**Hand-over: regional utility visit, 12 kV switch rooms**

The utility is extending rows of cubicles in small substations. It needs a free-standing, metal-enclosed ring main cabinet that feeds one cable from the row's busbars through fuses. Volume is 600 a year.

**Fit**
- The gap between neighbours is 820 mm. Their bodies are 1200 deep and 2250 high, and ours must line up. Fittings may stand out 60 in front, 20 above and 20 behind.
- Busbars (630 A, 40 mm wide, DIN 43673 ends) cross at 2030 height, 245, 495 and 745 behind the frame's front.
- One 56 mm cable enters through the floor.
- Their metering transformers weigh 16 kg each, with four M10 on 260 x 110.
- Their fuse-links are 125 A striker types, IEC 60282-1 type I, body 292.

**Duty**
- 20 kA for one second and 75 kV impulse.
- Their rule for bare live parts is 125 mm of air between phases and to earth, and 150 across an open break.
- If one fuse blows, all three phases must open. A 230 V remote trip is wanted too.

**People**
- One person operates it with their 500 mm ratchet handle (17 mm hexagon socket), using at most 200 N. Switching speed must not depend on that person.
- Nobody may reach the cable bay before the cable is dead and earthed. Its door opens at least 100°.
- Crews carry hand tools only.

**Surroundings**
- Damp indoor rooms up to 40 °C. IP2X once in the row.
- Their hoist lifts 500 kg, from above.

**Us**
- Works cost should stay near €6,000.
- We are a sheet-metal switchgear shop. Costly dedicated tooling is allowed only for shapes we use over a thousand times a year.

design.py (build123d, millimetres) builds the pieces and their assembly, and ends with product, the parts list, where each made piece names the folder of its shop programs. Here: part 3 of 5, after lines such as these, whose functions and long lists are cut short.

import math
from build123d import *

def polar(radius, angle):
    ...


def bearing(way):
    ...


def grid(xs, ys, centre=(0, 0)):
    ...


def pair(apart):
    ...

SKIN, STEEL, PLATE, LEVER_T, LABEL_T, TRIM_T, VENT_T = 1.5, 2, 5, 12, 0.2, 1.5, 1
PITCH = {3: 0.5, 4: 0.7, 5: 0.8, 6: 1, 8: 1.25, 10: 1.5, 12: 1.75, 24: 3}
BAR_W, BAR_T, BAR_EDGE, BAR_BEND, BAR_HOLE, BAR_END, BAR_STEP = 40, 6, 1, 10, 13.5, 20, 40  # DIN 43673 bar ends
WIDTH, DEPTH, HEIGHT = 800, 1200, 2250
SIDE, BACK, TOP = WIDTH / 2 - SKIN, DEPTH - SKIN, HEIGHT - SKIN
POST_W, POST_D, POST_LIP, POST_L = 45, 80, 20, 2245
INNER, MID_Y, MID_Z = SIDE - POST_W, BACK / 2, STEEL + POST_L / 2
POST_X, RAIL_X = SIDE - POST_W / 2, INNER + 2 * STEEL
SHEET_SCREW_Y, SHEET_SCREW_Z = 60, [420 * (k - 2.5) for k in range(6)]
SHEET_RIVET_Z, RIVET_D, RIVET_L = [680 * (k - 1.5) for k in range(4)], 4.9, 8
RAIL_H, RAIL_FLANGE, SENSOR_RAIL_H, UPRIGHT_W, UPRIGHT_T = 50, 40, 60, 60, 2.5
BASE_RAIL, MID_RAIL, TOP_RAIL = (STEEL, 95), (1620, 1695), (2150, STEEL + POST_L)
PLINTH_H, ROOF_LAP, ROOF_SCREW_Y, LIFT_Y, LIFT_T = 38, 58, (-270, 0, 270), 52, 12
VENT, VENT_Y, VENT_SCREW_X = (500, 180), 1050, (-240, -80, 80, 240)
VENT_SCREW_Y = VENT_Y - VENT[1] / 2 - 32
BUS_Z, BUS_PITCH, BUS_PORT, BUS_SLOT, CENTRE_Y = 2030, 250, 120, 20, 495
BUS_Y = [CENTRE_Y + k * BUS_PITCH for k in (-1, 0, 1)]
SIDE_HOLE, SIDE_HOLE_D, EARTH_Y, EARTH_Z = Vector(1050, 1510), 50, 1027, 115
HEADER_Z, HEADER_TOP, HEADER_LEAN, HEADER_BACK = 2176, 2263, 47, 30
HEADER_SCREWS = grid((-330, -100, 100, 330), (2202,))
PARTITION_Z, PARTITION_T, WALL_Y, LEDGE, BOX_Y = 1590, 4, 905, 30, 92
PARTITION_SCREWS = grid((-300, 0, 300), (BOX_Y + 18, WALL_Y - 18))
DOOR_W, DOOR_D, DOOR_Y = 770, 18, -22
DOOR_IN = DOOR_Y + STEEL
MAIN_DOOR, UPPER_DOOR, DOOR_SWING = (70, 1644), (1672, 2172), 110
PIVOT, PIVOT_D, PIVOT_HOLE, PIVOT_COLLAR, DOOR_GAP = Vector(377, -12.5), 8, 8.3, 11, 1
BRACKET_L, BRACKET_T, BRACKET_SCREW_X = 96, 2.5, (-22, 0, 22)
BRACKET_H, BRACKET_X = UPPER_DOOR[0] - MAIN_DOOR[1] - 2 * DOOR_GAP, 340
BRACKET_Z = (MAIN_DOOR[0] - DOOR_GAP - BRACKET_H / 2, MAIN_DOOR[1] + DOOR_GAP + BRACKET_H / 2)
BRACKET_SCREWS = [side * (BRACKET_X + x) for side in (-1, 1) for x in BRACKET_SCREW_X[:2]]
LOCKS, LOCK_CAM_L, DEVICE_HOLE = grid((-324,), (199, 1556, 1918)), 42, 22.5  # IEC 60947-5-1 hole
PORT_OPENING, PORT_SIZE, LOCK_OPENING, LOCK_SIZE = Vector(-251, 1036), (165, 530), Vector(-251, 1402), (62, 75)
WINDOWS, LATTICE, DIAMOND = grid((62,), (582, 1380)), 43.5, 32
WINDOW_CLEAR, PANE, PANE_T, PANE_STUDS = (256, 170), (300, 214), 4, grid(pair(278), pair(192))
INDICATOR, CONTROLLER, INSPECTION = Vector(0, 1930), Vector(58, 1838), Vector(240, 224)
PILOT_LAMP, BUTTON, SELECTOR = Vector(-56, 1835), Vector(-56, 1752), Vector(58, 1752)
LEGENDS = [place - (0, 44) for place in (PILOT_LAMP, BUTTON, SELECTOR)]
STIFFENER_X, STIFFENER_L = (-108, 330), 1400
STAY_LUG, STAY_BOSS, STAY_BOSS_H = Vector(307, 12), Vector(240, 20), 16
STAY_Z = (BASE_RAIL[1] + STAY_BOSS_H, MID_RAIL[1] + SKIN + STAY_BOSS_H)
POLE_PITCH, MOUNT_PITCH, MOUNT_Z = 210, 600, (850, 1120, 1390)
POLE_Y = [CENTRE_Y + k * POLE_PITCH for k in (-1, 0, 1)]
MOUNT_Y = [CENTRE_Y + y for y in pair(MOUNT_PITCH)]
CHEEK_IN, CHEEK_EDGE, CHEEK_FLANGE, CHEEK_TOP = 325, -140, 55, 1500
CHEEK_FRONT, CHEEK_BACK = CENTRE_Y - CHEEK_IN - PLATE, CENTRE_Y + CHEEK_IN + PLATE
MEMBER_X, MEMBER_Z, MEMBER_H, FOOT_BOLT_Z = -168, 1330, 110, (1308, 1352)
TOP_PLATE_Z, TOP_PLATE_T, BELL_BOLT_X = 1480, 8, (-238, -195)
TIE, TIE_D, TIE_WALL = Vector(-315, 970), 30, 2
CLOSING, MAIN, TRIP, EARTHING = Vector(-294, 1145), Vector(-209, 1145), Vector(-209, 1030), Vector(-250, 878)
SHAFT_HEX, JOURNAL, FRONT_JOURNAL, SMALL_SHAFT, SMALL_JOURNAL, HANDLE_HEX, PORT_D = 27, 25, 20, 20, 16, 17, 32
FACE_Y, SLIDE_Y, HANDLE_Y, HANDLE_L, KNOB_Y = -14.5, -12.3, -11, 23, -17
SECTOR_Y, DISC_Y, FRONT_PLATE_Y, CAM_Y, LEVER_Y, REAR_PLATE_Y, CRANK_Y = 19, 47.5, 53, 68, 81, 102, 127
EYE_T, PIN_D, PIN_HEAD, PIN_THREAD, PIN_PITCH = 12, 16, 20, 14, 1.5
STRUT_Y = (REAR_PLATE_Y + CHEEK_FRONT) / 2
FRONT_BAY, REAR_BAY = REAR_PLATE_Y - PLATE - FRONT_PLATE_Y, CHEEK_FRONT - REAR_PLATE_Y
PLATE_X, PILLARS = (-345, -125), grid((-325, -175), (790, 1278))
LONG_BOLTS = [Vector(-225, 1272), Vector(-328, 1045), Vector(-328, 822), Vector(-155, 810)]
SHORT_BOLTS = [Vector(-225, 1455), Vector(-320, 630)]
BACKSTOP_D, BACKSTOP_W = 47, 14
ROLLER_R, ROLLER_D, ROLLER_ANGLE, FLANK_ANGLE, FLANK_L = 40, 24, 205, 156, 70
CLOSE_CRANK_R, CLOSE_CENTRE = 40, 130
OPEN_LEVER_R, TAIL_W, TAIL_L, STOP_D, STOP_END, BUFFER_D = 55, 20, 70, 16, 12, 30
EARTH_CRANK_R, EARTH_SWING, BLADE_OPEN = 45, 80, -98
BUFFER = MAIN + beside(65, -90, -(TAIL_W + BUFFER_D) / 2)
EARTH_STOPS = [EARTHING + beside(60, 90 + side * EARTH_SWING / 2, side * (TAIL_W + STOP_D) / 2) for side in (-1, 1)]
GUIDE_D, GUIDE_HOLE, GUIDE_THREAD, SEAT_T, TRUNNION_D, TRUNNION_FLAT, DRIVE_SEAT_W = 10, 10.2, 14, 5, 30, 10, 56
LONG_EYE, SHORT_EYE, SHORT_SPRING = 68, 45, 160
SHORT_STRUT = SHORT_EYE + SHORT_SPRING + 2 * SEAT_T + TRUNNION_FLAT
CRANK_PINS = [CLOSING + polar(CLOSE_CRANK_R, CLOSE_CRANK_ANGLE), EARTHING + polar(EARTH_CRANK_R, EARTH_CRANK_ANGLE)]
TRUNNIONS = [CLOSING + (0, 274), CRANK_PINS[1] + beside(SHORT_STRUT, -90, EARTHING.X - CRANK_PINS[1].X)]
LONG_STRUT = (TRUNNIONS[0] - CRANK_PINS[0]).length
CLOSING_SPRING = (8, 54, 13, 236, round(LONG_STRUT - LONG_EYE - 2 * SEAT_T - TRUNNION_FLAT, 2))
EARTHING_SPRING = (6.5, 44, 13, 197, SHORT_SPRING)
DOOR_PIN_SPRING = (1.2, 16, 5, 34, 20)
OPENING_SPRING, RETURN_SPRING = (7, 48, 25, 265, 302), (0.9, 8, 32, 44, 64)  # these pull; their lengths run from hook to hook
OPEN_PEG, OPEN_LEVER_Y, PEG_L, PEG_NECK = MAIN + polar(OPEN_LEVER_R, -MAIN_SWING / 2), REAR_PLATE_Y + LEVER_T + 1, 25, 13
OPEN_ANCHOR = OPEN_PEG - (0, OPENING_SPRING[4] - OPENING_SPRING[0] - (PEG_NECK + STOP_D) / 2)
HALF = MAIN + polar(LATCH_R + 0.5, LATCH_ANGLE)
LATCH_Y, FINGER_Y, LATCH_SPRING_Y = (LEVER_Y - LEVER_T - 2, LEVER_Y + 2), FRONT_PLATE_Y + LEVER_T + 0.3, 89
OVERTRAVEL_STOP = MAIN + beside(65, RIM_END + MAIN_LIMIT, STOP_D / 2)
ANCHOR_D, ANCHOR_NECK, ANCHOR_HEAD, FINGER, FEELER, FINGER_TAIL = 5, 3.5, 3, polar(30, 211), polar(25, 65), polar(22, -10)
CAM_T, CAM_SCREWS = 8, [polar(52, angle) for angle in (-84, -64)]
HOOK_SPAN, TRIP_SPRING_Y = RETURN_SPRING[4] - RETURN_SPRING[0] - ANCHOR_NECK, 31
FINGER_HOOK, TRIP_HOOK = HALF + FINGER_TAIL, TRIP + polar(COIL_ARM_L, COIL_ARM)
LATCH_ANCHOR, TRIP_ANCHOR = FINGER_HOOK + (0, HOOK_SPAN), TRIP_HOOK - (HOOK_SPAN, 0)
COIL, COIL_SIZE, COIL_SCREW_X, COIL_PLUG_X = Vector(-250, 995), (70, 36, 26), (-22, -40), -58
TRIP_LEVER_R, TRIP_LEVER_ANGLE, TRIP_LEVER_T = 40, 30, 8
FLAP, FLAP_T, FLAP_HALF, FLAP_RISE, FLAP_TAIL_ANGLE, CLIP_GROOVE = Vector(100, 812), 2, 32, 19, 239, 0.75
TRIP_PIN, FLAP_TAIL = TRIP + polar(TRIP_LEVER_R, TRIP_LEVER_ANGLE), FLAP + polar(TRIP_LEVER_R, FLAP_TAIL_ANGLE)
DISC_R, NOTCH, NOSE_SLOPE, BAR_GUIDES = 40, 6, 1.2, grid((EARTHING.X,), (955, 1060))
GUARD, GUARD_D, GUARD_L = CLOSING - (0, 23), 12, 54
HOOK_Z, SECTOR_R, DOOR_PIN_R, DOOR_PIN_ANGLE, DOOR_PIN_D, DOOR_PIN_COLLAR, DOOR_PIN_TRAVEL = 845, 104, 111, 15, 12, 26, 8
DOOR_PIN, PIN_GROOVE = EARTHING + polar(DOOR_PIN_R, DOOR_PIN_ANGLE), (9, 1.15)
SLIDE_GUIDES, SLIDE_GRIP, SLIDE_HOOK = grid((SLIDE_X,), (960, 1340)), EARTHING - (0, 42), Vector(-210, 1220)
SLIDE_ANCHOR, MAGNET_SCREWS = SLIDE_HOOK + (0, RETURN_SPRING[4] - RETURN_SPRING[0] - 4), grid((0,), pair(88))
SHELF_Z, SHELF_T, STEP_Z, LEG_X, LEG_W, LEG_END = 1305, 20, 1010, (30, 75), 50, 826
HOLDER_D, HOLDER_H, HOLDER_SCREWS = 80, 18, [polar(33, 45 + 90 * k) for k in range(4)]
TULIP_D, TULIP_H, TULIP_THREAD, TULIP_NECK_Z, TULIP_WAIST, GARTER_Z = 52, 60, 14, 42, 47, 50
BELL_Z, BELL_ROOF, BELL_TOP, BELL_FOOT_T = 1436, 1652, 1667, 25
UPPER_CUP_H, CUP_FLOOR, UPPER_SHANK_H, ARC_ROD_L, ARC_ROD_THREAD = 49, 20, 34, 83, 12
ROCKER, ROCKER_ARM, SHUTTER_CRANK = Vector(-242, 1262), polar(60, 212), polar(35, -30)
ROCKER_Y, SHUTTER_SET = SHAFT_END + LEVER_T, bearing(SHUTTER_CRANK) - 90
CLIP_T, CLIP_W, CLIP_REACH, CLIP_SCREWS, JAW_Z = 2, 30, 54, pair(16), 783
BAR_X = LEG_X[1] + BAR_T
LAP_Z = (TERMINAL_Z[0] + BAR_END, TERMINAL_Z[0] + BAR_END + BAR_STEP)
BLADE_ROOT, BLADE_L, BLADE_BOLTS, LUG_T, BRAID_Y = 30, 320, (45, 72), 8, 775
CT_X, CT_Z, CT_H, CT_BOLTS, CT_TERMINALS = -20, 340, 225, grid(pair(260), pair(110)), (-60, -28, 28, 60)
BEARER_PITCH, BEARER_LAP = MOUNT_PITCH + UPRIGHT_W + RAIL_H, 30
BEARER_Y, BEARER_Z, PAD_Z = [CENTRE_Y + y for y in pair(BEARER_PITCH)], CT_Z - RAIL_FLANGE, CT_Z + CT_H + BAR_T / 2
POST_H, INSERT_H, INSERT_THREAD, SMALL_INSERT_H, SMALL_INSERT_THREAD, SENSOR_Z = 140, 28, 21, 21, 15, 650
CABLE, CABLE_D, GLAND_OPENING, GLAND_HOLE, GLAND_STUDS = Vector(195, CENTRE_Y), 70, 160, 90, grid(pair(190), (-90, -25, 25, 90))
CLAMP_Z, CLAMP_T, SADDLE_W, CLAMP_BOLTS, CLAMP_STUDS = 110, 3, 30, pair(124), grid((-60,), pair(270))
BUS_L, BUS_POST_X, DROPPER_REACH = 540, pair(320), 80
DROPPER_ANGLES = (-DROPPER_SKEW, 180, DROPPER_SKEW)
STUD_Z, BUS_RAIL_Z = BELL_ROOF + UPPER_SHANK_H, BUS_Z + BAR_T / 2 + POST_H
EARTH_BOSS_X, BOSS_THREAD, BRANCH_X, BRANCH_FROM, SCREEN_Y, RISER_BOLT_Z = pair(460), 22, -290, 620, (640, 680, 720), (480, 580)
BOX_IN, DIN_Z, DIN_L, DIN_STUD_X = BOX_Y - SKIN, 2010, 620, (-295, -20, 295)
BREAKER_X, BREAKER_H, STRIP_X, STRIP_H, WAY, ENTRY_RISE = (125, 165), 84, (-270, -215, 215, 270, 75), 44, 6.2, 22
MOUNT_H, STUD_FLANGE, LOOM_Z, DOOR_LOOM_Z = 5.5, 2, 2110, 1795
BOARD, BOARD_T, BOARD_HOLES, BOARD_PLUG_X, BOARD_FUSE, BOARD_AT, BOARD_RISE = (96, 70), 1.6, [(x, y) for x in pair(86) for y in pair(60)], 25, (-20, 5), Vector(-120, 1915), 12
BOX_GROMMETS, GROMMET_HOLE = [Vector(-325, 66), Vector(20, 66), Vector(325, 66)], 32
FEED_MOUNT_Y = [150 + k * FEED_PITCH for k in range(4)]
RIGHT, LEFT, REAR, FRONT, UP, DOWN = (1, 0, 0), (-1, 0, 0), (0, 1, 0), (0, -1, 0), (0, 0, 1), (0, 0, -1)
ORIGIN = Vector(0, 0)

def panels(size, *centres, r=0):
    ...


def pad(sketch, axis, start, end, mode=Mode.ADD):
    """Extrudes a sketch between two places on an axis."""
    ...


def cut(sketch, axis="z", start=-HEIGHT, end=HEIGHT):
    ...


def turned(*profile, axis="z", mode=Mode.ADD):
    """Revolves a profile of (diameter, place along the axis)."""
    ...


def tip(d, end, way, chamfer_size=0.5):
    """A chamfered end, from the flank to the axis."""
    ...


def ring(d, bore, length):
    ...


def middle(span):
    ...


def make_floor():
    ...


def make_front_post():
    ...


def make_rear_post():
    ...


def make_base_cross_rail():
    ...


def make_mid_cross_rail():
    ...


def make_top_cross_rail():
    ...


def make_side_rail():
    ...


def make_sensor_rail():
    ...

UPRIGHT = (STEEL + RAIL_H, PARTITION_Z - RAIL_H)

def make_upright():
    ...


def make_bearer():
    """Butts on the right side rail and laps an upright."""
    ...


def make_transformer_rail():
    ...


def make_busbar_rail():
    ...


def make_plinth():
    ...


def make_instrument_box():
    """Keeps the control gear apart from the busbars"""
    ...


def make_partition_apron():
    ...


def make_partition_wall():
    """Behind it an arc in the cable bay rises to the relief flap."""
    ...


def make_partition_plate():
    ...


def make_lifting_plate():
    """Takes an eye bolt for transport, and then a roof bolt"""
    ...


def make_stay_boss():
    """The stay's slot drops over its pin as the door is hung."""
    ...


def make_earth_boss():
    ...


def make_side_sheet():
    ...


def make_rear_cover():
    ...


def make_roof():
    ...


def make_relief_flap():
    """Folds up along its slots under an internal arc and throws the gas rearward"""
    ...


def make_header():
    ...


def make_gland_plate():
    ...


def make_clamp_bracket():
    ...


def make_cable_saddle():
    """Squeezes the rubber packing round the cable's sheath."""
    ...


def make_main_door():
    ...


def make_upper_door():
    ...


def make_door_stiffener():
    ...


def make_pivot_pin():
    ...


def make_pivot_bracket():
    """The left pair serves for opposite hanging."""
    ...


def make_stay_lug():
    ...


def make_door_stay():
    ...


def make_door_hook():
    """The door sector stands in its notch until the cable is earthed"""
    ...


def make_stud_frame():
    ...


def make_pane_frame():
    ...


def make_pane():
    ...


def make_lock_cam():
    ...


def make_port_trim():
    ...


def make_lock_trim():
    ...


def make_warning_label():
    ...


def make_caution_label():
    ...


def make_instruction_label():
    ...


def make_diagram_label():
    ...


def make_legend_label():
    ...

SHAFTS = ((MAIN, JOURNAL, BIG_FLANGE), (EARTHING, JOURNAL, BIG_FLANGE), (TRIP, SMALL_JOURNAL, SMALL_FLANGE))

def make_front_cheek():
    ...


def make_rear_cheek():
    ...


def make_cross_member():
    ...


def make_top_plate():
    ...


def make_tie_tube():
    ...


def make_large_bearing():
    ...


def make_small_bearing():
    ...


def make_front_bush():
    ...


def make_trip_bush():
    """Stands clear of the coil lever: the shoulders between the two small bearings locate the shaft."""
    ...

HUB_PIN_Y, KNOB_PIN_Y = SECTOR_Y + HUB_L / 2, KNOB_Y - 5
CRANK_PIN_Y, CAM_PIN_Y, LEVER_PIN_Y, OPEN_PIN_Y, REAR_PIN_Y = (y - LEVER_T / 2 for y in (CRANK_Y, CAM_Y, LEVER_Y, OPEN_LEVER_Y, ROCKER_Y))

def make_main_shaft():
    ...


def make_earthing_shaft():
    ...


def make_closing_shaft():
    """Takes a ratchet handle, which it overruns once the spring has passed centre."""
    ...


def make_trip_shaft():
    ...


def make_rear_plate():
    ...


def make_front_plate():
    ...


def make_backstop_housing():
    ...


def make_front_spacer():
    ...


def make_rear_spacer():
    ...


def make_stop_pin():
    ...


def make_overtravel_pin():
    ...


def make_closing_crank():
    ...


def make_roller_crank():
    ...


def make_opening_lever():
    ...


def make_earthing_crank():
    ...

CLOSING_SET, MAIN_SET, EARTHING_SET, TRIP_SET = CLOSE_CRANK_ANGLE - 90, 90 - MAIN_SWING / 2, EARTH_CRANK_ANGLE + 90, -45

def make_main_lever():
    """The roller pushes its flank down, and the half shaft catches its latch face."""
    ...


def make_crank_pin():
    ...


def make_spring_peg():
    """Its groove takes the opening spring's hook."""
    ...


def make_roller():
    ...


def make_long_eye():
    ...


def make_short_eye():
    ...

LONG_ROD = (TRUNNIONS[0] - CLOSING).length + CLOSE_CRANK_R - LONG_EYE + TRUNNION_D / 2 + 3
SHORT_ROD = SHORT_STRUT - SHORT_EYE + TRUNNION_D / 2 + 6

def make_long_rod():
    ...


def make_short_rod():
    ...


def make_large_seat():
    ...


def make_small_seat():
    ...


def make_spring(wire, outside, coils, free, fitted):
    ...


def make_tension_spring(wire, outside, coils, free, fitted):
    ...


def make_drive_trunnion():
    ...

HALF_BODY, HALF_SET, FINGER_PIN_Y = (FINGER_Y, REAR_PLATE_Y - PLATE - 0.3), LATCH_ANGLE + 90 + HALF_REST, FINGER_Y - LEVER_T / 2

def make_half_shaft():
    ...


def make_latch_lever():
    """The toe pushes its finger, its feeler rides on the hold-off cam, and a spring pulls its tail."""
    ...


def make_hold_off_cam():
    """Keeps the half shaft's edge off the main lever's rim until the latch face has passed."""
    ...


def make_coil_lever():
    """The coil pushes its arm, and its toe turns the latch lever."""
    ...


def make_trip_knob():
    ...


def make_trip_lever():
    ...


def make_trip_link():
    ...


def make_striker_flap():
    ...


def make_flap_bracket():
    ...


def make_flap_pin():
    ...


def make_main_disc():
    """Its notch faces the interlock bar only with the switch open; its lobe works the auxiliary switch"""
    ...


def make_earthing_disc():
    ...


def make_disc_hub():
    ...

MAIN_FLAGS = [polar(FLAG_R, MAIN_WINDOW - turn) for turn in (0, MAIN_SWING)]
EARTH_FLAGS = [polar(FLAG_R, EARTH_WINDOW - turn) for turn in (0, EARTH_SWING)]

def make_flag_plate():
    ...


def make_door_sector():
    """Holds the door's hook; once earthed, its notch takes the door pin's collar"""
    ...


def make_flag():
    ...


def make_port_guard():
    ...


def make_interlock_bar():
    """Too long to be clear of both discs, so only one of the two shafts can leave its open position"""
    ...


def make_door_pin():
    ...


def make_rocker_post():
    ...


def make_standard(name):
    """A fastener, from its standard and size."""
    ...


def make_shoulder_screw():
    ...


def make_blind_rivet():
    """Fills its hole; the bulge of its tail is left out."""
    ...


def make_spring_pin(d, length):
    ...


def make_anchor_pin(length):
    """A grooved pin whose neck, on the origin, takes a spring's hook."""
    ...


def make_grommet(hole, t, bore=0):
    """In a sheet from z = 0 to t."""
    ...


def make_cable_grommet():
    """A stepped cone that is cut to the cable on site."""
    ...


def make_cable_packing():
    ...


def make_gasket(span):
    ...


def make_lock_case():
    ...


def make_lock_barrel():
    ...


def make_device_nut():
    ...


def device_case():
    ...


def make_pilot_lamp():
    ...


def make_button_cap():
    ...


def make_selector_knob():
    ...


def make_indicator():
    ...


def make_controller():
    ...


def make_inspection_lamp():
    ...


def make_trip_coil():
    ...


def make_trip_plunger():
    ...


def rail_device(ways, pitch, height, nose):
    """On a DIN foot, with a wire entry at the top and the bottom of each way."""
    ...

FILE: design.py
def make_terminal_strip():
    return rail_device(6, WAY, STRIP_H, (*pair(10), 0, 47))


def make_tie_mount():
    with BuildPart() as piece:
        pad(panels((25, 25), r=3), "z", 0, 2)
        pad(panels((14, 8)), "z", 2, MOUNT_H)
        cut(panels((6, 8)), "z", 2, 4)
    return piece.part


def make_earth_stud():
    with BuildPart() as piece:
        turned((0, 0), (13, 0), (13, STUD_FLANGE), (6, STUD_FLANGE), *tip(6, 14, 1))
    return piece.part


# ---------------------------------------------------------------- Assembly

def at(x, y, z, up=UP, along=None):
    return Plane((x, y, z), x_dir=along or (REAR if up[0] else RIGHT), z_dir=up).location


def facing(place, y, angle=0):
    """Stands a flat piece on its back face, toward the viewer; angles run anticlockwise from the front."""
    place = Vector(place)
    return at(place.X, y, place.Y, FRONT) * Rot(Z=angle)


def behind(place, y, angle=0):
    return facing(place, y, angle) * Rot(Y=180)


def shaft(place, angle, y=0):
    return Pos(place.X, y, place.Y) * Rot(Y=-angle)


def across(place, angle, y):
    """A spring pin, driven in from that angle."""
    return shaft(place, angle - 90, y)


def on_strut(k, distance):
    return shaft(CRANK_PINS[k], bearing(TRUNNIONS[k] - CRANK_PINS[k]) - 90, STRUT_Y) * Pos(0, 0, distance)


def hooked(start, end, y, pin=ANCHOR_NECK, wire=RETURN_SPRING[0]):
    """A tension spring, with its first hook round a pin of that diameter."""
    return across(start, bearing(end - start), y) * Pos(0, 0, -(pin + wire) / 2)


def poles(*places):
    return [Pos(0, y, 0) * place for y in POLE_Y for place in places]


def raised(places, height):
    return [place * Pos(0, 0, height) for place in places]


def opposite(places, grip):
    """The nuts' places on these bolts."""
    return [place * Pos(0, 0, -grip) * Rot(X=180) for place in places]


if __name__ == "__main__":
    PLACED, PIECES = {}, {}

    def put(name, shape, *places, **words):
        PLACED[name], PIECES[name] = places, words
        return [place * shape for place in places]

    def made(name, shape, stuff, *places, **words):
        return put(name, shape, *places, **{"folder": name.lower().replace(" ", "_"), "material": stuff[0], "finish": stuff[1], **words})

    def standard(name, size, *places):
        return put(name, make_standard(size), *places, bought=size)

    def unit(name, shape, stuff, grams, *places, **words):
        return put(name, shape, *places, bought=stuff[0], material=stuff[1], finish=stuff[2], grams=grams, **words)

    def thread(male, d, start, end, pitch=None, place=ORIGIN):
        return {"male": male, "d": d, "pitch": pitch or PITCH[d], "from": [place.X, place.Y, start], "to": [place.X, place.Y, end]}

    GREY, PLATED = "#c9d2d2 paint", "zinc steel"
    PAINTED, PAINTED_BAR, GALVANISED = ("steel DC01", GREY), ("mild steel S235", GREY), ("galvanised steel DX51D", PLATED)
    MILD, TOUGH, FREE_CUTTING, STAINLESS = ("mild steel S235", PLATED), ("steel C45", PLATED), ("free-cutting steel 11SMnPb30", PLATED), ("stainless steel 304", "stainless steel")
    HARDENED, SPRING_WIRE = ("case-hardening steel 16MnCr5", "blackened steel"), ("spring steel", "blackened steel")
    COPPER, SILVERED, CONTACT_STRIP, ARCING = ("copper ETP", "copper"), ("copper ETP", "silver"), ("phosphor bronze", "silver"), ("tungsten-copper contact", "copper")
    BRASS, BRONZE, EPOXY, PTFE = ("brass C360", "brass"), ("bronze CuSn12", "bronze"), ("cast epoxy", "#8f2f22 plastic"), ("PTFE", "white plastic")
    GPO, G10 = ("GPO-3 laminate", "#a83428 plastic"), ("G10 laminate", "#a9b36a plastic")
    SHOULDER_SCREW, SHOULDER_THREAD = ("shoulder screw ISO 7379 8x6 M6", "steel", "blackened steel"), [thread(True, 6, 0, -9.5)]
    GASKET, GROMMET = ("self-adhesive sponge strip 12 x 28, drawn squeezed", "foam", "black rubber"), ("rubber EPDM", "black rubber")
    CAM_LOCK, PUSH_BUTTON, SELECTOR_SWITCH = "keyed quarter-turn cam lock M22 with detents", "22 mm push button 1 NO 250 V, spring return", "22 mm selector switch 1 NO 250 V with detents"
    MAGNETIC_LOCK, TRIP_COIL, LIMIT_SWITCH = "electromagnetic lock DSN 230 V 5 W with sprung bolt", "trip solenoid 220 V DC 200 W short duty, 80 N over 19 mm", "plunger limit switch 1 NO 250 V DC 2 A"

    CORNERS = [Pos(-SIDE, 0, 0), Pos(SIDE, 0, 0) * Rot(Y=180), Pos(-SIDE, BACK, 0) * Rot(X=180), Pos(SIDE, BACK, 0) * Rot(Z=180)]
    SIDES = ((-1, LEFT, FRONT), (1, RIGHT, REAR))
    FLIP = Rot(X=180)
    LOWER_TULIP, UPPER_TULIP = Pos(0, 0, SHELF_Z + BAR_T + HOLDER_H - TULIP_THREAD), Pos(0, 0, BELL_ROOF - UPPER_CUP_H + TULIP_THREAD) * FLIP
    ROLLER = CLOSING + polar(ROLLER_R, ROLLER_ANGLE)
    LINK_FOOT, LINK_HEAD = EARTHING + SHUTTER_CRANK, ROCKER + ROCKER_ARM
    FLOOR_STUDS = [Pos(CABLE + place) for place in GLAND_STUDS + CLAMP_STUDS]
    WINDOW_STUDS = [behind(window + place, DOOR_IN) for window in WINDOWS for place in PANE_STUDS]
    BRACKET_BOLTS = [facing((x, z), -BRACKET_T) for z in BRACKET_Z for x in BRACKET_SCREWS]
    MOUNT_BOLTS = [at(PLATE + 2.5 - INNER, y, z, RIGHT) for y in MOUNT_Y for z in MOUNT_Z]
    PLATE_BOLTS = [facing(place, FRONT_PLATE_Y - PLATE) for place in LONG_BOLTS], [facing(place, REAR_PLATE_Y - PLATE) for place in SHORT_BOLTS]
    BELL_BOLTS = poles(*(Pos(x, 0, TOP_PLATE_Z + TOP_PLATE_T + BELL_FOOT_T + 2) for x in BELL_BOLT_X))
    BLADE_SCREWS = poles(*(facing(EARTHING + polar(r, BLADE_OPEN), -BAR_T / 2) for r in BLADE_BOLTS))
    BRAID_BOLT = facing(EARTHING + polar(BLADE_BOLTS[1], BLADE_OPEN), BRAID_Y - LUG_T)
    JAW_BOLTS = poles(*(at(BAR_X + FLAP_T, 0, JAW_Z + z, RIGHT) for z in CLIP_SCREWS))
    LAP_BOLTS = poles(*(at(LEG_X[1] - BAR_T, 0, z, LEFT) for z in LAP_Z))
    BUS_BOLTS = [at(polar(DROPPER_REACH, angle).X, y, BUS_Z + BAR_T / 2) for y, angle in zip(BUS_Y, DROPPER_ANGLES)]
    PADS = poles(*(Pos(CT_X + x, 0, CT_Z + CT_H + BAR_T) for x in CT_TERMINALS))
    BAR_JOINTS = opposite(LAP_BOLTS + BUS_BOLTS, 2 * BAR_T) + poles(Pos(0, 0, STUD_Z + BAR_T))
    BUS_POSTS = [Pos(x, y, BUS_Z + BAR_T / 2) for y in BUS_Y for x in BUS_POST_X]
    EARTH_BOLTS = [Pos(BRANCH_X, EARTH_Y, EARTH_Z + 2 * BAR_T), Pos(BRANCH_X, MOUNT_Y[1], EARTH_Z + 3 * BAR_T), *(at(BAR_T - INNER, MOUNT_Y[1], z, RIGHT) for z in RISER_BOLT_Z)]
    RAIL_STUDS = [facing((x, DIN_Z), BOX_Y) for x in DIN_STUD_X]
    BOARD_POSTS = [facing(BOARD_AT + hole, BOX_Y) for hole in BOARD_HOLES]
    SLIDE_POSTS = [behind(place, FACE_Y - SKIN) for place in SLIDE_GUIDES]
    BOX_WALL = INNER - SKIN
    TIE_MOUNTS = [*(facing((x, LOOM_Z), BOX_IN) for x in (-170, -50, 110, 205, 305)), at(BOX_WALL, 22, 2030, LEFT, UP), *(facing((x, 1810), BOX_IN, 90) for x in pair(600)),
                  behind((310, 1870), DOOR_IN, 90), *(behind((x, DOOR_LOOM_Z), DOOR_IN) for x in (125, 0)), behind((285, 320), DOOR_IN, 90),
                  *(facing((BOX_GROMMETS[1].X, z), BOX_IN, 90) for z in (1940, 1780)), facing((120, PARTITION_Z + 18), BOX_Y),
                  *(at(RAIL_X, y, PARTITION_Z - RAIL_H / 2, LEFT) for y in FEED_MOUNT_Y)]
    EARTH_STUDS = [facing((75, 1850), BOX_IN), at(BOX_WALL, 22, 1730, LEFT), behind((250, 1745), DOOR_IN), facing((270, PARTITION_Z + 15), BOX_Y), behind((290, 1400), DOOR_IN)]

    assembly = Compound(children=[
        *made("Floor", make_floor(), PAINTED, Location()),  # Floor
        *made("Front post", make_front_post(), PAINTED, *(Pos(0, 0, MID_Z) * corner for corner in CORNERS[:2])),  # Front post
        *made("Rear post", make_rear_post(), PAINTED, *(Pos(0, 0, MID_Z) * corner for corner in CORNERS[2:])),  # Rear post
        *made("Lifting plate", make_lifting_plate(), PAINTED_BAR, *(Pos(0, 0, TOP - LIFT_T / 2) * corner * Pos(0, 0, -LIFT_T / 2) for corner in CORNERS)),  # Lifting plate
        *made("Base cross rail", make_base_cross_rail(), PAINTED, facing((0, middle(BASE_RAIL)), 0), behind((0, middle(BASE_RAIL)), BACK)),  # Base cross rail
        *made("Mid cross rail", make_mid_cross_rail(), PAINTED, facing((0, middle(MID_RAIL)), 0)),  # Mid cross rail
        *made("Top cross rail", make_top_cross_rail(), PAINTED, facing((0, middle(TOP_RAIL)), 0), behind((0, middle(TOP_RAIL)), BACK)),  # Top cross rail
        *made("Side rail", make_side_rail(), PAINTED, *(at(side * RAIL_X, MID_Y, z - RAIL_H / 2, out, along) for z in (STEEL + RAIL_H, PARTITION_Z, TOP) for side, out, along in SIDES),
              at(RAIL_X, MID_Y, BEARER_Z - RAIL_FLANGE / 2, RIGHT)),  # Side rail
        *made("Sensor rail", make_sensor_rail(), PAINTED, at(INNER, MID_Y, SENSOR_Z, RIGHT)),  # Sensor rail
        *made("Upright", make_upright(), PAINTED, *(at(-INNER, y, middle(UPRIGHT), LEFT, UP) for y in MOUNT_Y)),  # Upright
        *made("Bearer", make_bearer(), PAINTED, *(at(-BEARER_LAP / 2, y, BEARER_Z, DOWN) for y in BEARER_Y)),  # Bearer
        *made("Transformer rail", make_transformer_rail(), PAINTED, *(at(CT_X + bolt.X, CENTRE_Y, CT_Z, DOWN, REAR) for bolt in CT_BOLTS[::2])),  # Transformer rail
        *made("Busbar rail", make_busbar_rail(), PAINTED, *(at(x, MID_Y, BUS_RAIL_Z, UP, REAR) for x in BUS_POST_X)),  # Busbar rail
        *made("Plinth", make_plinth(), PAINTED, facing((0, PLINTH_H / 2), DOOR_Y)),  # Plinth
        *made("Instrument box", make_instrument_box(), PAINTED, facing(ORIGIN, BOX_Y)),  # Instrument box
        *made("Partition apron", make_partition_apron(), PAINTED, Pos(0, BOX_Y, PARTITION_Z)),  # Partition apron
        *made("Partition wall", make_partition_wall(), PAINTED, Pos(0, WALL_Y, PARTITION_Z) * Rot(Z=180)),  # Partition wall
        *made("Stay boss", make_stay_boss(), PAINTED_BAR, *(Pos(STAY_BOSS.X, STAY_BOSS.Y, z - STAY_BOSS_H) for z in STAY_Z)),  # Stay boss
        *made("Earth boss", make_earth_boss(), PAINTED_BAR, *(Pos(x, EARTH_Y, STEEL) for x in EARTH_BOSS_X)),  # Earth boss
        *standard("Floor stud", "STUD M6x12", *FLOOR_STUDS),  # Floor stud
        *standard("Bracket nut", "CLINCH M6", *opposite(BRACKET_BOLTS, BRACKET_T + STEEL)),  # Bracket nut

        *made("Side sheet", make_side_sheet(), PAINTED, at(-WIDTH / 2, 0, 0, RIGHT), at(SIDE, 0, 0, RIGHT)),  # Side sheet
        *unit("Side grommet", make_grommet(SIDE_HOLE_D, SKIN, 10), ("grommet 50 x 10", *GROMMET), 14, *(at(side * SIDE, SIDE_HOLE.X, SIDE_HOLE.Y, out) for side, out, _ in SIDES)),  # Side grommet
        *standard("Side screw", "TAPPING 4.8x13", *(at(side * WIDTH / 2, y, MID_Z + z, out) for side, out, _ in SIDES for y in (SHEET_SCREW_Y, BACK - SHEET_SCREW_Y) for z in SHEET_SCREW_Z)),  # Side screw
        *made("Rear cover", make_rear_cover(), PAINTED, facing(ORIGIN, DEPTH)),  # Rear cover
        *standard("Rear screw", "TAPPING 4.8x13", *(behind(place, DEPTH) for place in grid(pair(2 * POST_X), SHEET_SCREW_Z, (0, MID_Z)))),  # Rear screw
        *unit("Cover rivet", make_blind_rivet(), ("steel blind rivet 4.8 x 8", "steel", PLATED), 1.5, *(at(side * WIDTH / 2, y, MID_Z + z, out) for side, out, _ in SIDES for y in (SHEET_SCREW_Y, BACK - SHEET_SCREW_Y) for z in SHEET_RIVET_Z),
              *(behind(place, DEPTH) for place in grid(pair(2 * POST_X), SHEET_RIVET_Z, (0, MID_Z)))),  # Cover rivet
        *made("Roof", make_roof(), PAINTED, Pos(0, 0, HEIGHT)),  # Roof
        *standard("Roof bolt", "ISO4017 M12x16", *(Pos(x, y, HEIGHT) for x in pair(2 * POST_X) for y in (LIFT_Y, BACK - LIFT_Y))),  # Roof bolt
        *made("Relief flap", make_relief_flap(), PAINTED, Pos(0, VENT_SCREW_Y, HEIGHT)),  # Relief flap
        *standard("Roof screw", "TAPPING 4.8x13", *(Pos(x, MID_Y + y, HEIGHT) for x in pair(2 * POST_X) for y in ROOF_SCREW_Y), *(Pos(x, VENT_SCREW_Y, HEIGHT + VENT_T) for x in VENT_SCREW_X)),  # Roof screw
        *made("Header", make_header(), ("steel DC01", "black paint"), Pos(0, 0, HEADER_Z)),  # Header
        *standard("Header screw", "TAPPING 4.8x13", *(behind(place, STEEL) for place in HEADER_SCREWS)),  # Header screw
        *made("Partition plate", make_partition_plate(), GPO, Pos(0, 0, PARTITION_Z + SKIN)),  # Partition plate
        *standard("Partition screw", "TAPPING 4.8x13", *(Pos(place.X, place.Y, PARTITION_Z + SKIN + PARTITION_T) for place in PARTITION_SCREWS)),  # Partition screw
        *made("Gland plate", make_gland_plate(), GALVANISED, *(Pos(CABLE.X, CABLE.Y, STEEL) * Rot(Z=turn) for turn in (0, 180))),  # Gland plate
        *unit("Cable grommet", make_cable_grommet(), ("stepped cable grommet 90", *GROMMET), 70, Pos(CABLE.X, CABLE.Y, STEEL)),  # Cable grommet
        *made("Clamp bracket", make_clamp_bracket(), GALVANISED, Pos(CABLE.X, CABLE.Y, STEEL)),  # Clamp bracket
        *standard("Floor nut", "ISO4032 M6", *raised(FLOOR_STUDS[:-2], 2 * STEEL), *raised(FLOOR_STUDS[-2:], STEEL + CLAMP_T)),  # Floor nut
        *made("Cable saddle", make_cable_saddle(), GALVANISED, Pos(CABLE.X, CABLE.Y, STEEL + CLAMP_Z)),  # Cable saddle
        *unit("Cable packing", make_cable_packing(), ("split packing for a 56 cable", *GROMMET), 75, Pos(CABLE.X, CABLE.Y, STEEL + CLAMP_Z)),  # Cable packing
        *standard("Saddle bolt", "ISO4017 M8x16", *(at(CABLE.X - CABLE_D / 2 + CLAMP_T, CABLE.Y + y, STEEL + CLAMP_Z, RIGHT) for y in CLAMP_BOLTS)),  # Saddle bolt
        *standard("Saddle nut", "ISO4032 M8", *opposite(PLACED["Saddle bolt"], 2 * CLAMP_T)),  # Saddle nut

        *made("Main door", make_main_door(), PAINTED, facing(ORIGIN, DOOR_Y)),  # Main door
        *made("Upper door", make_upper_door(), PAINTED, facing(ORIGIN, DOOR_Y)),  # Upper door
        *made("Pivot pin", make_pivot_pin(), PAINTED_BAR, *(at(PIVOT.X, PIVOT.Y, z, out) for span in (MAIN_DOOR, UPPER_DOOR) for z, out in zip(span, (DOWN, UP)))),  # Pivot pin
        *made("Pivot bracket", make_pivot_bracket(), ("steel DC01", PLATED), *(facing((x, z), 0) for z in BRACKET_Z for x in pair(2 * BRACKET_X))),  # Pivot bracket
        *standard("Bracket screw", "ISO7380 M6x12", *BRACKET_BOLTS),  # Bracket screw
        *made("Door stiffener", make_door_stiffener(), PAINTED, *(behind((x, middle(MAIN_DOOR)), DOOR_IN, 90) for x in STIFFENER_X)),  # Door stiffener
        *made("Door hook", make_door_hook(), PAINTED_BAR, Pos(0, 0, HOOK_Z)),  # Door hook
        *made("Stay lug", make_stay_lug(), PAINTED_BAR, *(Pos(STAY_LUG.X, STAY_LUG.Y, z - LUG_T) for z in STAY_Z)),  # Stay lug
        *made("Door stay", make_door_stay(), MILD, *(Pos(STAY_LUG.X, STAY_LUG.Y, z + 0.1) * Rot(Z=bearing(STAY_BOSS - STAY_LUG)) for z in STAY_Z)),  # Door stay
        *unit("Stay screw", make_shoulder_screw(), SHOULDER_SCREW, 10, *(Pos(STAY_LUG.X, STAY_LUG.Y, z) for z in STAY_Z), threads=SHOULDER_THREAD),  # Stay screw
        *unit("Main gasket", make_gasket(MAIN_DOOR), GASKET, 180, facing(ORIGIN, 0)),  # Main gasket
        *unit("Upper gasket", make_gasket(UPPER_DOOR), (GASKET[0] + ", short", *GASKET[1:]), 95, facing(ORIGIN, 0)),  # Upper gasket
        *made("Stud frame", make_stud_frame(), PAINTED, *(behind(window, DOOR_IN) for window in WINDOWS)),  # Stud frame
        *standard("Pane stud", "STUD M4x12", *WINDOW_STUDS),  # Pane stud
        *made("Pane", make_pane(), ("PC", "clear"), *raised(PLACED["Stud frame"], SKIN)),  # Pane
        *made("Pane frame", make_pane_frame(), GALVANISED, *raised(PLACED["Pane"], PANE_T)),  # Pane frame
        *standard("Pane nut", "ISO4032 M4", *raised(WINDOW_STUDS, 2 * SKIN + PANE_T)),  # Pane nut
        *unit("Lock case", make_lock_case(), (CAM_LOCK, "zinc", "chrome"), 60, *(facing(place, DOOR_Y) for place in LOCKS), threads=[thread(True, 22, 0, 4 + DOOR_Y - POST_LIP, 1.5)]),  # Lock case
        *unit("Lock barrel", make_lock_barrel(), (CAM_LOCK, "zinc", "blackened steel"), 45, *PLACED["Lock case"], threads=[thread(False, 5, DOOR_Y - POST_LIP - PLATE, DOOR_Y - POST_LIP + 8)]),  # Lock barrel
        *made("Lock cam", make_lock_cam(), MILD, *(facing(place, POST_LIP + PLATE) for place in LOCKS)),  # Lock cam
        *standard("Cam screw", "ISO7045 M5x10", *(behind(place, POST_LIP + PLATE) for place in LOCKS)),  # Cam screw
        *unit("Device nut", make_device_nut(), ("panel nut M22x1.5", "zinc", PLATED), 8, *(behind(place, DOOR_IN) for place in (*LOCKS, PILOT_LAMP, BUTTON, SELECTOR)), threads=[thread(False, 22, 0, 5, 1.5)]),  # Device nut
        *made("Port trim", make_port_trim(), ("ABS", "white plastic"), facing(PORT_OPENING, DOOR_Y)),  # Port trim
        *made("Lock trim", make_lock_trim(), ("ABS", "white plastic"), facing(LOCK_OPENING, DOOR_Y)),  # Lock trim
        *made("Warning label", make_warning_label(), ("PET", "#f2cf0a plastic"), facing((-276, 1717), DOOR_Y)),  # Warning label
        *made("Caution label", make_caution_label(), ("PET", "#f2cf0a plastic"), facing(LOCK_OPENING + (0, 61), DOOR_Y)),  # Caution label
        *made("Instruction label", make_instruction_label(), ("PET", "white plastic"), facing(LOCK_OPENING - (0, 67), DOOR_Y)),  # Instruction label
        *made("Diagram label", make_diagram_label(), ("PET", "white plastic"), facing((WINDOWS[0].X, 1070), DOOR_Y)),  # Diagram label
        *made("Legend label", make_legend_label(), ("PET", "#5fb8a0 plastic"), *(facing(place, DOOR_Y) for place in LEGENDS)),  # Legend label
        *unit("Indicator", make_indicator(), ("live-line indicator DXN 230 V 3 W with lock contact", "ABS V0", "#dcdde4 plastic"), 220, facing(INDICATOR, DOOR_Y)),  # Indicator
        *unit("Controller", make_controller(), ("humidity controller 230 V 2 W with sensor and thermostat", "ABS V0", "#cfcfe0 plastic"), 130, facing(CONTROLLER, DOOR_Y)),  # Controller

        *unit("Inspection lamp", make_inspection_lamp(), ("LED inspection lamp 230 V 5 W, class II", "PC V0", "white plastic"), 240, facing(INSPECTION, DOOR_Y)),  # Inspection lamp
        *unit("Pilot lamp", make_pilot_lamp(), ("22 mm LED pilot lamp 220 V DC 1 W", "PC V0", "#d01820 plastic"), 25, facing(PILOT_LAMP, DOOR_Y), threads=[thread(True, 22, 0, -14, 1.5)]),  # Pilot lamp
        *unit("Button case", device_case(), (PUSH_BUTTON, "PA6 V0", "chrome"), 30, facing(BUTTON, DOOR_Y), threads=[thread(True, 22, 0, -14, 1.5)]),  # Button case
        *unit("Button cap", make_button_cap(), (PUSH_BUTTON, "PA6 V0", "#d01820 plastic"), 4, facing(BUTTON, DOOR_Y)),  # Button cap
        *unit("Selector case", device_case(), (SELECTOR_SWITCH, "PA6 V0", "chrome"), 30, facing(SELECTOR, DOOR_Y), threads=[thread(True, 22, 0, -14, 1.5)]),  # Selector case
        *unit("Selector knob", make_selector_knob(), (SELECTOR_SWITCH, "PA6 V0", "black plastic"), 7, facing(SELECTOR, DOOR_Y)),  # Selector knob

        *made("Front cheek", make_front_cheek(), MILD, Pos(0, CHEEK_FRONT, 0)),  # Front cheek
        *made("Rear cheek", make_rear_cheek(), MILD, Pos(0, CHEEK_BACK, 0)),  # Rear cheek
        *made("Cross member", make_cross_member(), MILD, at(MEMBER_X, CENTRE_Y, MEMBER_Z, LEFT)),  # Cross member
        *made("Top plate", make_top_plate(), MILD, Pos(0, CENTRE_Y, TOP_PLATE_Z)),  # Top plate
        *made("Tie tube", make_tie_tube(), MILD, facing(TIE, CENTRE_Y + CHEEK_IN)),  # Tie tube
        *made("Rocker post", make_rocker_post(), MILD, behind(ROCKER, CHEEK_BACK)),  # Rocker post
        *standard("Mount bolt", "ISO4017 M12x25", *MOUNT_BOLTS),  # Mount bolt
        *standard("Mount washer", "ISO7089 M12", *raised(MOUNT_BOLTS, -2.5)),  # Mount washer
        *standard("Mount nut", "ISO4032 M12", *opposite(MOUNT_BOLTS, 2.5 + PLATE + UPRIGHT_T)),  # Mount nut
        *made("Large bearing", make_large_bearing(), BRONZE, *(side(centre, y) for centre in (MAIN, EARTHING) for side, y in ((facing, CHEEK_FRONT), (behind, CHEEK_BACK)))),  # Large bearing
        *made("Small bearing", make_small_bearing(), BRONZE, facing(TRIP, CHEEK_FRONT), behind(TRIP, CHEEK_BACK)),  # Small bearing
        *standard("Bearing screw", "ISO4017 M6x16", *(side(centre + (0, z), y) for centre, _, bolts in SHAFTS for z in pair(bolts) for side, y in ((behind, CHEEK_FRONT + PLATE), (facing, CHEEK_BACK - PLATE)))),  # Bearing screw
        *made("Main shaft", make_main_shaft(), TOUGH, shaft(MAIN, MAIN_SET)),  # Main shaft
        *made("Earthing shaft", make_earthing_shaft(), ("structural steel S355", PLATED), shaft(EARTHING, EARTHING_SET)),  # Earthing shaft
        *made("Closing shaft", make_closing_shaft(), TOUGH, shaft(CLOSING, CLOSING_SET)),  # Closing shaft
        *made("Trip shaft", make_trip_shaft(), MILD, shaft(TRIP, TRIP_SET)),  # Trip shaft
        *made("Rear plate", make_rear_plate(), MILD, facing(ORIGIN, REAR_PLATE_Y)),  # Rear plate
        *made("Front plate", make_front_plate(), MILD, facing(ORIGIN, FRONT_PLATE_Y), threads=[thread(False, 6, PLATE, 0, place=place) for place in PILLARS + BAR_GUIDES]),  # Front plate
        *made("Front bush", make_front_bush(), BRONZE, *(behind(centre, FRONT_PLATE_Y) for centre in (CLOSING, MAIN, EARTHING))),  # Front bush
        *made("Trip bush", make_trip_bush(), BRONZE, behind(TRIP, FRONT_PLATE_Y)),  # Trip bush
        *made("Backstop housing", make_backstop_housing(), MILD, facing(CLOSING, REAR_PLATE_Y - PLATE)),  # Backstop housing
        *unit("Backstop outer ring", ring(BACKSTOP_D, 34, BACKSTOP_W), ("one-way clutch bearing CSK20, backstop brake", "steel", "steel"), 70, *PLACED["Backstop housing"]),  # Backstop outer ring
        *unit("Backstop inner ring", ring(33.9, FRONT_JOURNAL, BACKSTOP_W), ("one-way clutch bearing CSK20, backstop brake", "steel", "steel"), 45, *PLACED["Backstop housing"]),  # Backstop inner ring
        *made("Front spacer", make_front_spacer(), MILD, *(facing(place, REAR_PLATE_Y - PLATE) for place in LONG_BOLTS)),  # Front spacer
        *made("Rear spacer", make_rear_spacer(), MILD, *(facing(place, CHEEK_FRONT) for place in LONG_BOLTS + SHORT_BOLTS)),  # Rear spacer
        *standard("Long plate bolt", "ISO4017 M8x130", *PLATE_BOLTS[0]),  # Long plate bolt
        *standard("Short plate bolt", "ISO4017 M8x80", *PLATE_BOLTS[1]),  # Short plate bolt
        *standard("Plate nut", "ISO4032 M8", *opposite(PLACED["Rear spacer"], PLATE)),  # Plate nut
        *made("Stop pin", make_stop_pin(), TOUGH, *(facing(place, CHEEK_FRONT) for place in (*EARTH_STOPS, BUFFER, OPEN_ANCHOR))),  # Stop pin
        *made("Overtravel pin", make_overtravel_pin(), TOUGH, facing(OVERTRAVEL_STOP, REAR_PLATE_Y - PLATE)),  # Overtravel pin
        *unit("Buffer", ring(BUFFER_D, STOP_D, REAR_BAY), ("polyurethane buffer tube 30 x 16 x 63, 90 Shore A", "rubber PU", "#c8861e plastic"), 38, facing(BUFFER, CHEEK_FRONT)),  # Buffer
        *made("Closing crank", make_closing_crank(), TOUGH, facing(CLOSING, CRANK_Y, CLOSING_SET), threads=[thread(False, PIN_THREAD, 0, LEVER_T, PIN_PITCH, polar(CLOSE_CRANK_R, 90))]),  # Closing crank
        *made("Opening lever", make_opening_lever(), TOUGH, facing(MAIN, OPEN_LEVER_Y, MAIN_SET), threads=[thread(False, PIN_THREAD, 0, LEVER_T, PIN_PITCH, polar(OPEN_LEVER_R, -90))]),  # Opening lever
        *made("Earthing crank", make_earthing_crank(), TOUGH, facing(EARTHING, CRANK_Y, EARTHING_SET), threads=[thread(False, PIN_THREAD, 0, LEVER_T, PIN_PITCH, polar(EARTH_CRANK_R, -90))]),  # Earthing crank
        *made("Roller crank", make_roller_crank(), TOUGH, facing(CLOSING, CAM_Y, CLOSING_SET), threads=[thread(False, PIN_THREAD, 0, LEVER_T, PIN_PITCH, polar(ROLLER_R, ROLLER_ANGLE - CLOSING_SET))]),  # Roller crank
        *made("Crank pin", make_crank_pin(), TOUGH, *(behind(pin, CRANK_Y) for pin in CRANK_PINS), behind(ROLLER, CAM_Y), threads=[thread(True, PIN_THREAD, 0, 0.5 - LEVER_T, PIN_PITCH)]),  # Crank pin
        *made("Spring peg", make_spring_peg(), TOUGH, behind(OPEN_PEG, OPEN_LEVER_Y), threads=PIECES["Crank pin"]["threads"]),  # Spring peg
        *made("Roller", make_roller(), HARDENED, behind(ROLLER, CAM_Y + 0.5)),  # Roller
        *made("Main lever", make_main_lever(), HARDENED, facing(MAIN, LEVER_Y, MAIN_SET)),  # Main lever
        *unit("Lever pin", make_spring_pin(6, 40), ("spring pin ISO 8752 6x40", *SPRING_WIRE), 6, across(CLOSING, CLOSING_SET, CRANK_PIN_Y), across(MAIN, MAIN_SET, OPEN_PIN_Y), across(EARTHING, EARTHING_SET, CRANK_PIN_Y),
              across(CLOSING, CLOSING_SET, CAM_PIN_Y), across(MAIN, MAIN_SET, LEVER_PIN_Y), across(EARTHING, SHUTTER_SET, REAR_PIN_Y)),  # Lever pin
        *made("Long eye", make_long_eye(), TOUGH, on_strut(0, 0), threads=[thread(False, 8, LONG_EYE, LONG_EYE - GUIDE_THREAD - 2)]),  # Long eye
        *made("Short eye", make_short_eye(), TOUGH, on_strut(1, 0), threads=[thread(False, 8, SHORT_EYE, SHORT_EYE - GUIDE_THREAD - 2)]),  # Short eye
        *made("Long rod", make_long_rod(), TOUGH, on_strut(0, LONG_EYE), threads=[thread(True, 8, 0, -GUIDE_THREAD)]),  # Long rod
        *made("Short rod", make_short_rod(), TOUGH, on_strut(1, SHORT_EYE), threads=[thread(True, 8, 0, -GUIDE_THREAD)]),  # Short rod
        *unit("Rod pin", make_spring_pin(4, 20), ("spring pin ISO 8752 4x20", *SPRING_WIRE), 1, *(on_strut(k, length) * Rot(X=90) for k, length in enumerate((LONG_EYE + LONG_ROD, SHORT_EYE + SHORT_ROD)))),  # Rod pin
        *made("Large seat", make_large_seat(), FREE_CUTTING, on_strut(0, LONG_EYE), on_strut(0, LONG_STRUT - TRUNNION_FLAT) * FLIP),  # Large seat
        *made("Small seat", make_small_seat(), FREE_CUTTING, on_strut(1, SHORT_EYE), on_strut(1, SHORT_STRUT - TRUNNION_FLAT) * FLIP),  # Small seat
        *made("Closing spring", make_spring(*CLOSING_SPRING), SPRING_WIRE, on_strut(0, LONG_EYE + SEAT_T)),  # Closing spring
        *made("Opening spring", make_tension_spring(*OPENING_SPRING), SPRING_WIRE, hooked(OPEN_ANCHOR, OPEN_PEG, OPEN_LEVER_Y + PEG_L, STOP_D, OPENING_SPRING[0])),  # Opening spring
        *made("Earthing spring", make_spring(*EARTHING_SPRING), SPRING_WIRE, on_strut(1, SHORT_EYE + SEAT_T)),  # Earthing spring
        *made("Drive trunnion", make_drive_trunnion(), TOUGH, on_strut(0, LONG_STRUT), on_strut(1, SHORT_STRUT)),  # Drive trunnion

        *made("Half shaft", make_half_shaft(), HARDENED, shaft(HALF, HALF_SET)),  # Half shaft
        *made("Latch lever", make_latch_lever(), MILD, facing(HALF, FINGER_Y, HALF_SET + 90)),  # Latch lever
        *unit("Latch pin", make_spring_pin(3, 18), ("spring pin ISO 8752 3x18", *SPRING_WIRE), 0.7, shaft(HALF, HALF_SET, FINGER_PIN_Y)),  # Latch pin
        *made("Hold off cam", make_hold_off_cam(), MILD, facing(MAIN, LEVER_Y - LEVER_T)),  # Hold off cam
        *standard("Hold off screw", "ISO4017 M6x20", *(behind(MAIN + place, LEVER_Y) for place in CAM_SCREWS)),  # Hold off screw
        *unit("Latch hook", make_anchor_pin(36), ("grooved pin DIN 1469 5x36", "steel", PLATED), 5, behind(FINGER_HOOK, LATCH_SPRING_Y)),  # Latch hook
        *unit("Latch anchor", make_anchor_pin(16), ("grooved pin DIN 1469 5x16", "steel", PLATED), 2, facing(LATCH_ANCHOR, LATCH_SPRING_Y)),  # Latch anchor
        *unit("Trip anchor", make_anchor_pin(25), ("grooved pin DIN 1469 5x25", "steel", PLATED), 4, facing(TRIP_ANCHOR, TRIP_SPRING_Y)),  # Trip anchor
        *unit("Trip stop", make_anchor_pin(40), ("grooved pin DIN 1469 5x40", "steel", PLATED), 6, facing(TRIP_HOOK, TRIP_SPRING_Y)),  # Trip stop
        *made("Return spring", make_tension_spring(*RETURN_SPRING), SPRING_WIRE, hooked(LATCH_ANCHOR, FINGER_HOOK, LATCH_SPRING_Y), hooked(TRIP_ANCHOR, TRIP_HOOK, TRIP_SPRING_Y), hooked(SLIDE_ANCHOR, SLIDE_HOOK, SLIDE_Y + 5, 4)),  # Return spring
        *made("Coil lever", make_coil_lever(), MILD, facing(TRIP, CAM_Y, TRIP_SET)),  # Coil lever
        *made("Trip knob", make_trip_knob(), BRASS, facing(TRIP, KNOB_Y, TRIP_SET)),  # Trip knob
        *unit("Trip pin", make_spring_pin(4, 28), ("spring pin ISO 8752 4x28", *SPRING_WIRE), 2, across(TRIP, TRIP_SET, CAM_PIN_Y), across(TRIP, TRIP_SET, KNOB_PIN_Y)),  # Trip pin
        *unit("Trip coil", make_trip_coil(), (TRIP_COIL, "steel", "black paint"), 380, facing(COIL, FRONT_PLATE_Y), threads=[thread(False, 4, 0, -6.5, place=place) for place in grid(COIL_SCREW_X, (0,))]),  # Trip coil
        *unit("Trip plunger", make_trip_plunger(), (TRIP_COIL, "steel", PLATED), 38, at(COIL.X, FRONT_PLATE_Y + COIL_SIZE[2] / 2, COIL.Y, RIGHT)),  # Trip plunger
        *standard("Coil screw", "ISO7045 M4x10", *(facing(place, FRONT_PLATE_Y - PLATE) for place in grid(COIL_SCREW_X, (0,), COIL))),  # Coil screw
        *made("Trip lever", make_trip_lever(), MILD, *poles(facing(TRIP, FLAP_HALF, TRIP_LEVER_ANGLE))),  # Trip lever
        *made("Trip link", make_trip_link(), GPO, *poles(facing(TRIP_PIN, FLAP_HALF + PLATE + 0.5, bearing(FLAP_TAIL - TRIP_PIN)))),  # Trip link
        *unit("Link screw", make_shoulder_screw(), SHOULDER_SCREW, 10, *poles(behind(TRIP_PIN, FLAP_HALF)), *poles(behind(FLAP_TAIL, FLAP_HALF)), threads=SHOULDER_THREAD),  # Link screw
        *standard("Link nut", "ISO7040 M6", *opposite(PLACED["Link screw"][3:], FLAP_T)),  # Link nut
        *made("Striker flap", make_striker_flap(), STAINLESS, *poles(shaft(FLAP, 0))),  # Striker flap
        *made("Flap bracket", make_flap_bracket(), STAINLESS, *poles(Pos(BAR_X, 0, JAW_Z))),  # Flap bracket
        *made("Flap pin", make_flap_pin(), BRASS, *poles(facing(FLAP, 0))),  # Flap pin
        *standard("Flap clip", "DIN6799 5", *poles(facing(FLAP, -FLAP_HALF - 0.32, 180), behind(FLAP, FLAP_HALF + 0.32))),  # Flap clip

        *made("Disc hub", make_disc_hub(), MILD, facing(MAIN, DISC_Y - PLATE, MAIN_SET), facing(EARTHING, DISC_Y - PLATE, EARTHING_SET)),  # Disc hub
        *unit("Hub pin", make_spring_pin(6, 32), ("spring pin ISO 8752 6x32", *SPRING_WIRE), 5, across(MAIN, MAIN_SET + 180, HUB_PIN_Y), across(EARTHING, EARTHING_SET + 180, HUB_PIN_Y)),  # Hub pin
        *made("Main disc", make_main_disc(), MILD, facing(MAIN, DISC_Y)),  # Main disc
        *made("Earthing disc", make_earthing_disc(), MILD, facing(EARTHING, DISC_Y)),  # Earthing disc
        *made("Flag plate", make_flag_plate(), MILD, facing(MAIN, SECTOR_Y)),  # Flag plate
        *made("Door sector", make_door_sector(), MILD, facing(EARTHING, SECTOR_Y)),  # Door sector
        *made("Open flag", make_flag(), (FREE_CUTTING[0], "#1d9a5a paint"), facing(MAIN + MAIN_FLAGS[0], SECTOR_Y - PLATE), facing(EARTHING + EARTH_FLAGS[0], SECTOR_Y - PLATE), folder="flag"),  # Open flag
        *made("Closed flag", make_flag(), (FREE_CUTTING[0], "#d01820 paint"), facing(MAIN + MAIN_FLAGS[1], SECTOR_Y - PLATE), facing(EARTHING + EARTH_FLAGS[1], SECTOR_Y - PLATE), folder="flag"),  # Closed flag
        *made("Interlock bar", make_interlock_bar(), MILD, facing(ORIGIN, DISC_Y)),  # Interlock bar
        *made("Port guard", make_port_guard(), FREE_CUTTING, facing(GUARD, DISC_Y - PLATE)),  # Port guard
        *unit("Bar screw", make_shoulder_screw(), SHOULDER_SCREW, 10, *(facing(place, FRONT_PLATE_Y - PLATE) for place in BAR_GUIDES), threads=SHOULDER_THREAD),  # Bar screw
        *made("Door pin", make_door_pin(), FREE_CUTTING, shaft(DOOR_PIN, 0)),  # Door pin
        *made("Door pin spring", make_spring(*DOOR_PIN_SPRING), SPRING_WIRE, facing(DOOR_PIN, FRONT_PLATE_Y - PLATE)),  # Door pin spring
        *standard("Door pin clip", "DIN6799 9", behind(DOOR_PIN, FRONT_PLATE_Y + DOOR_PIN_TRAVEL + 0.02)),  # Door pin clip
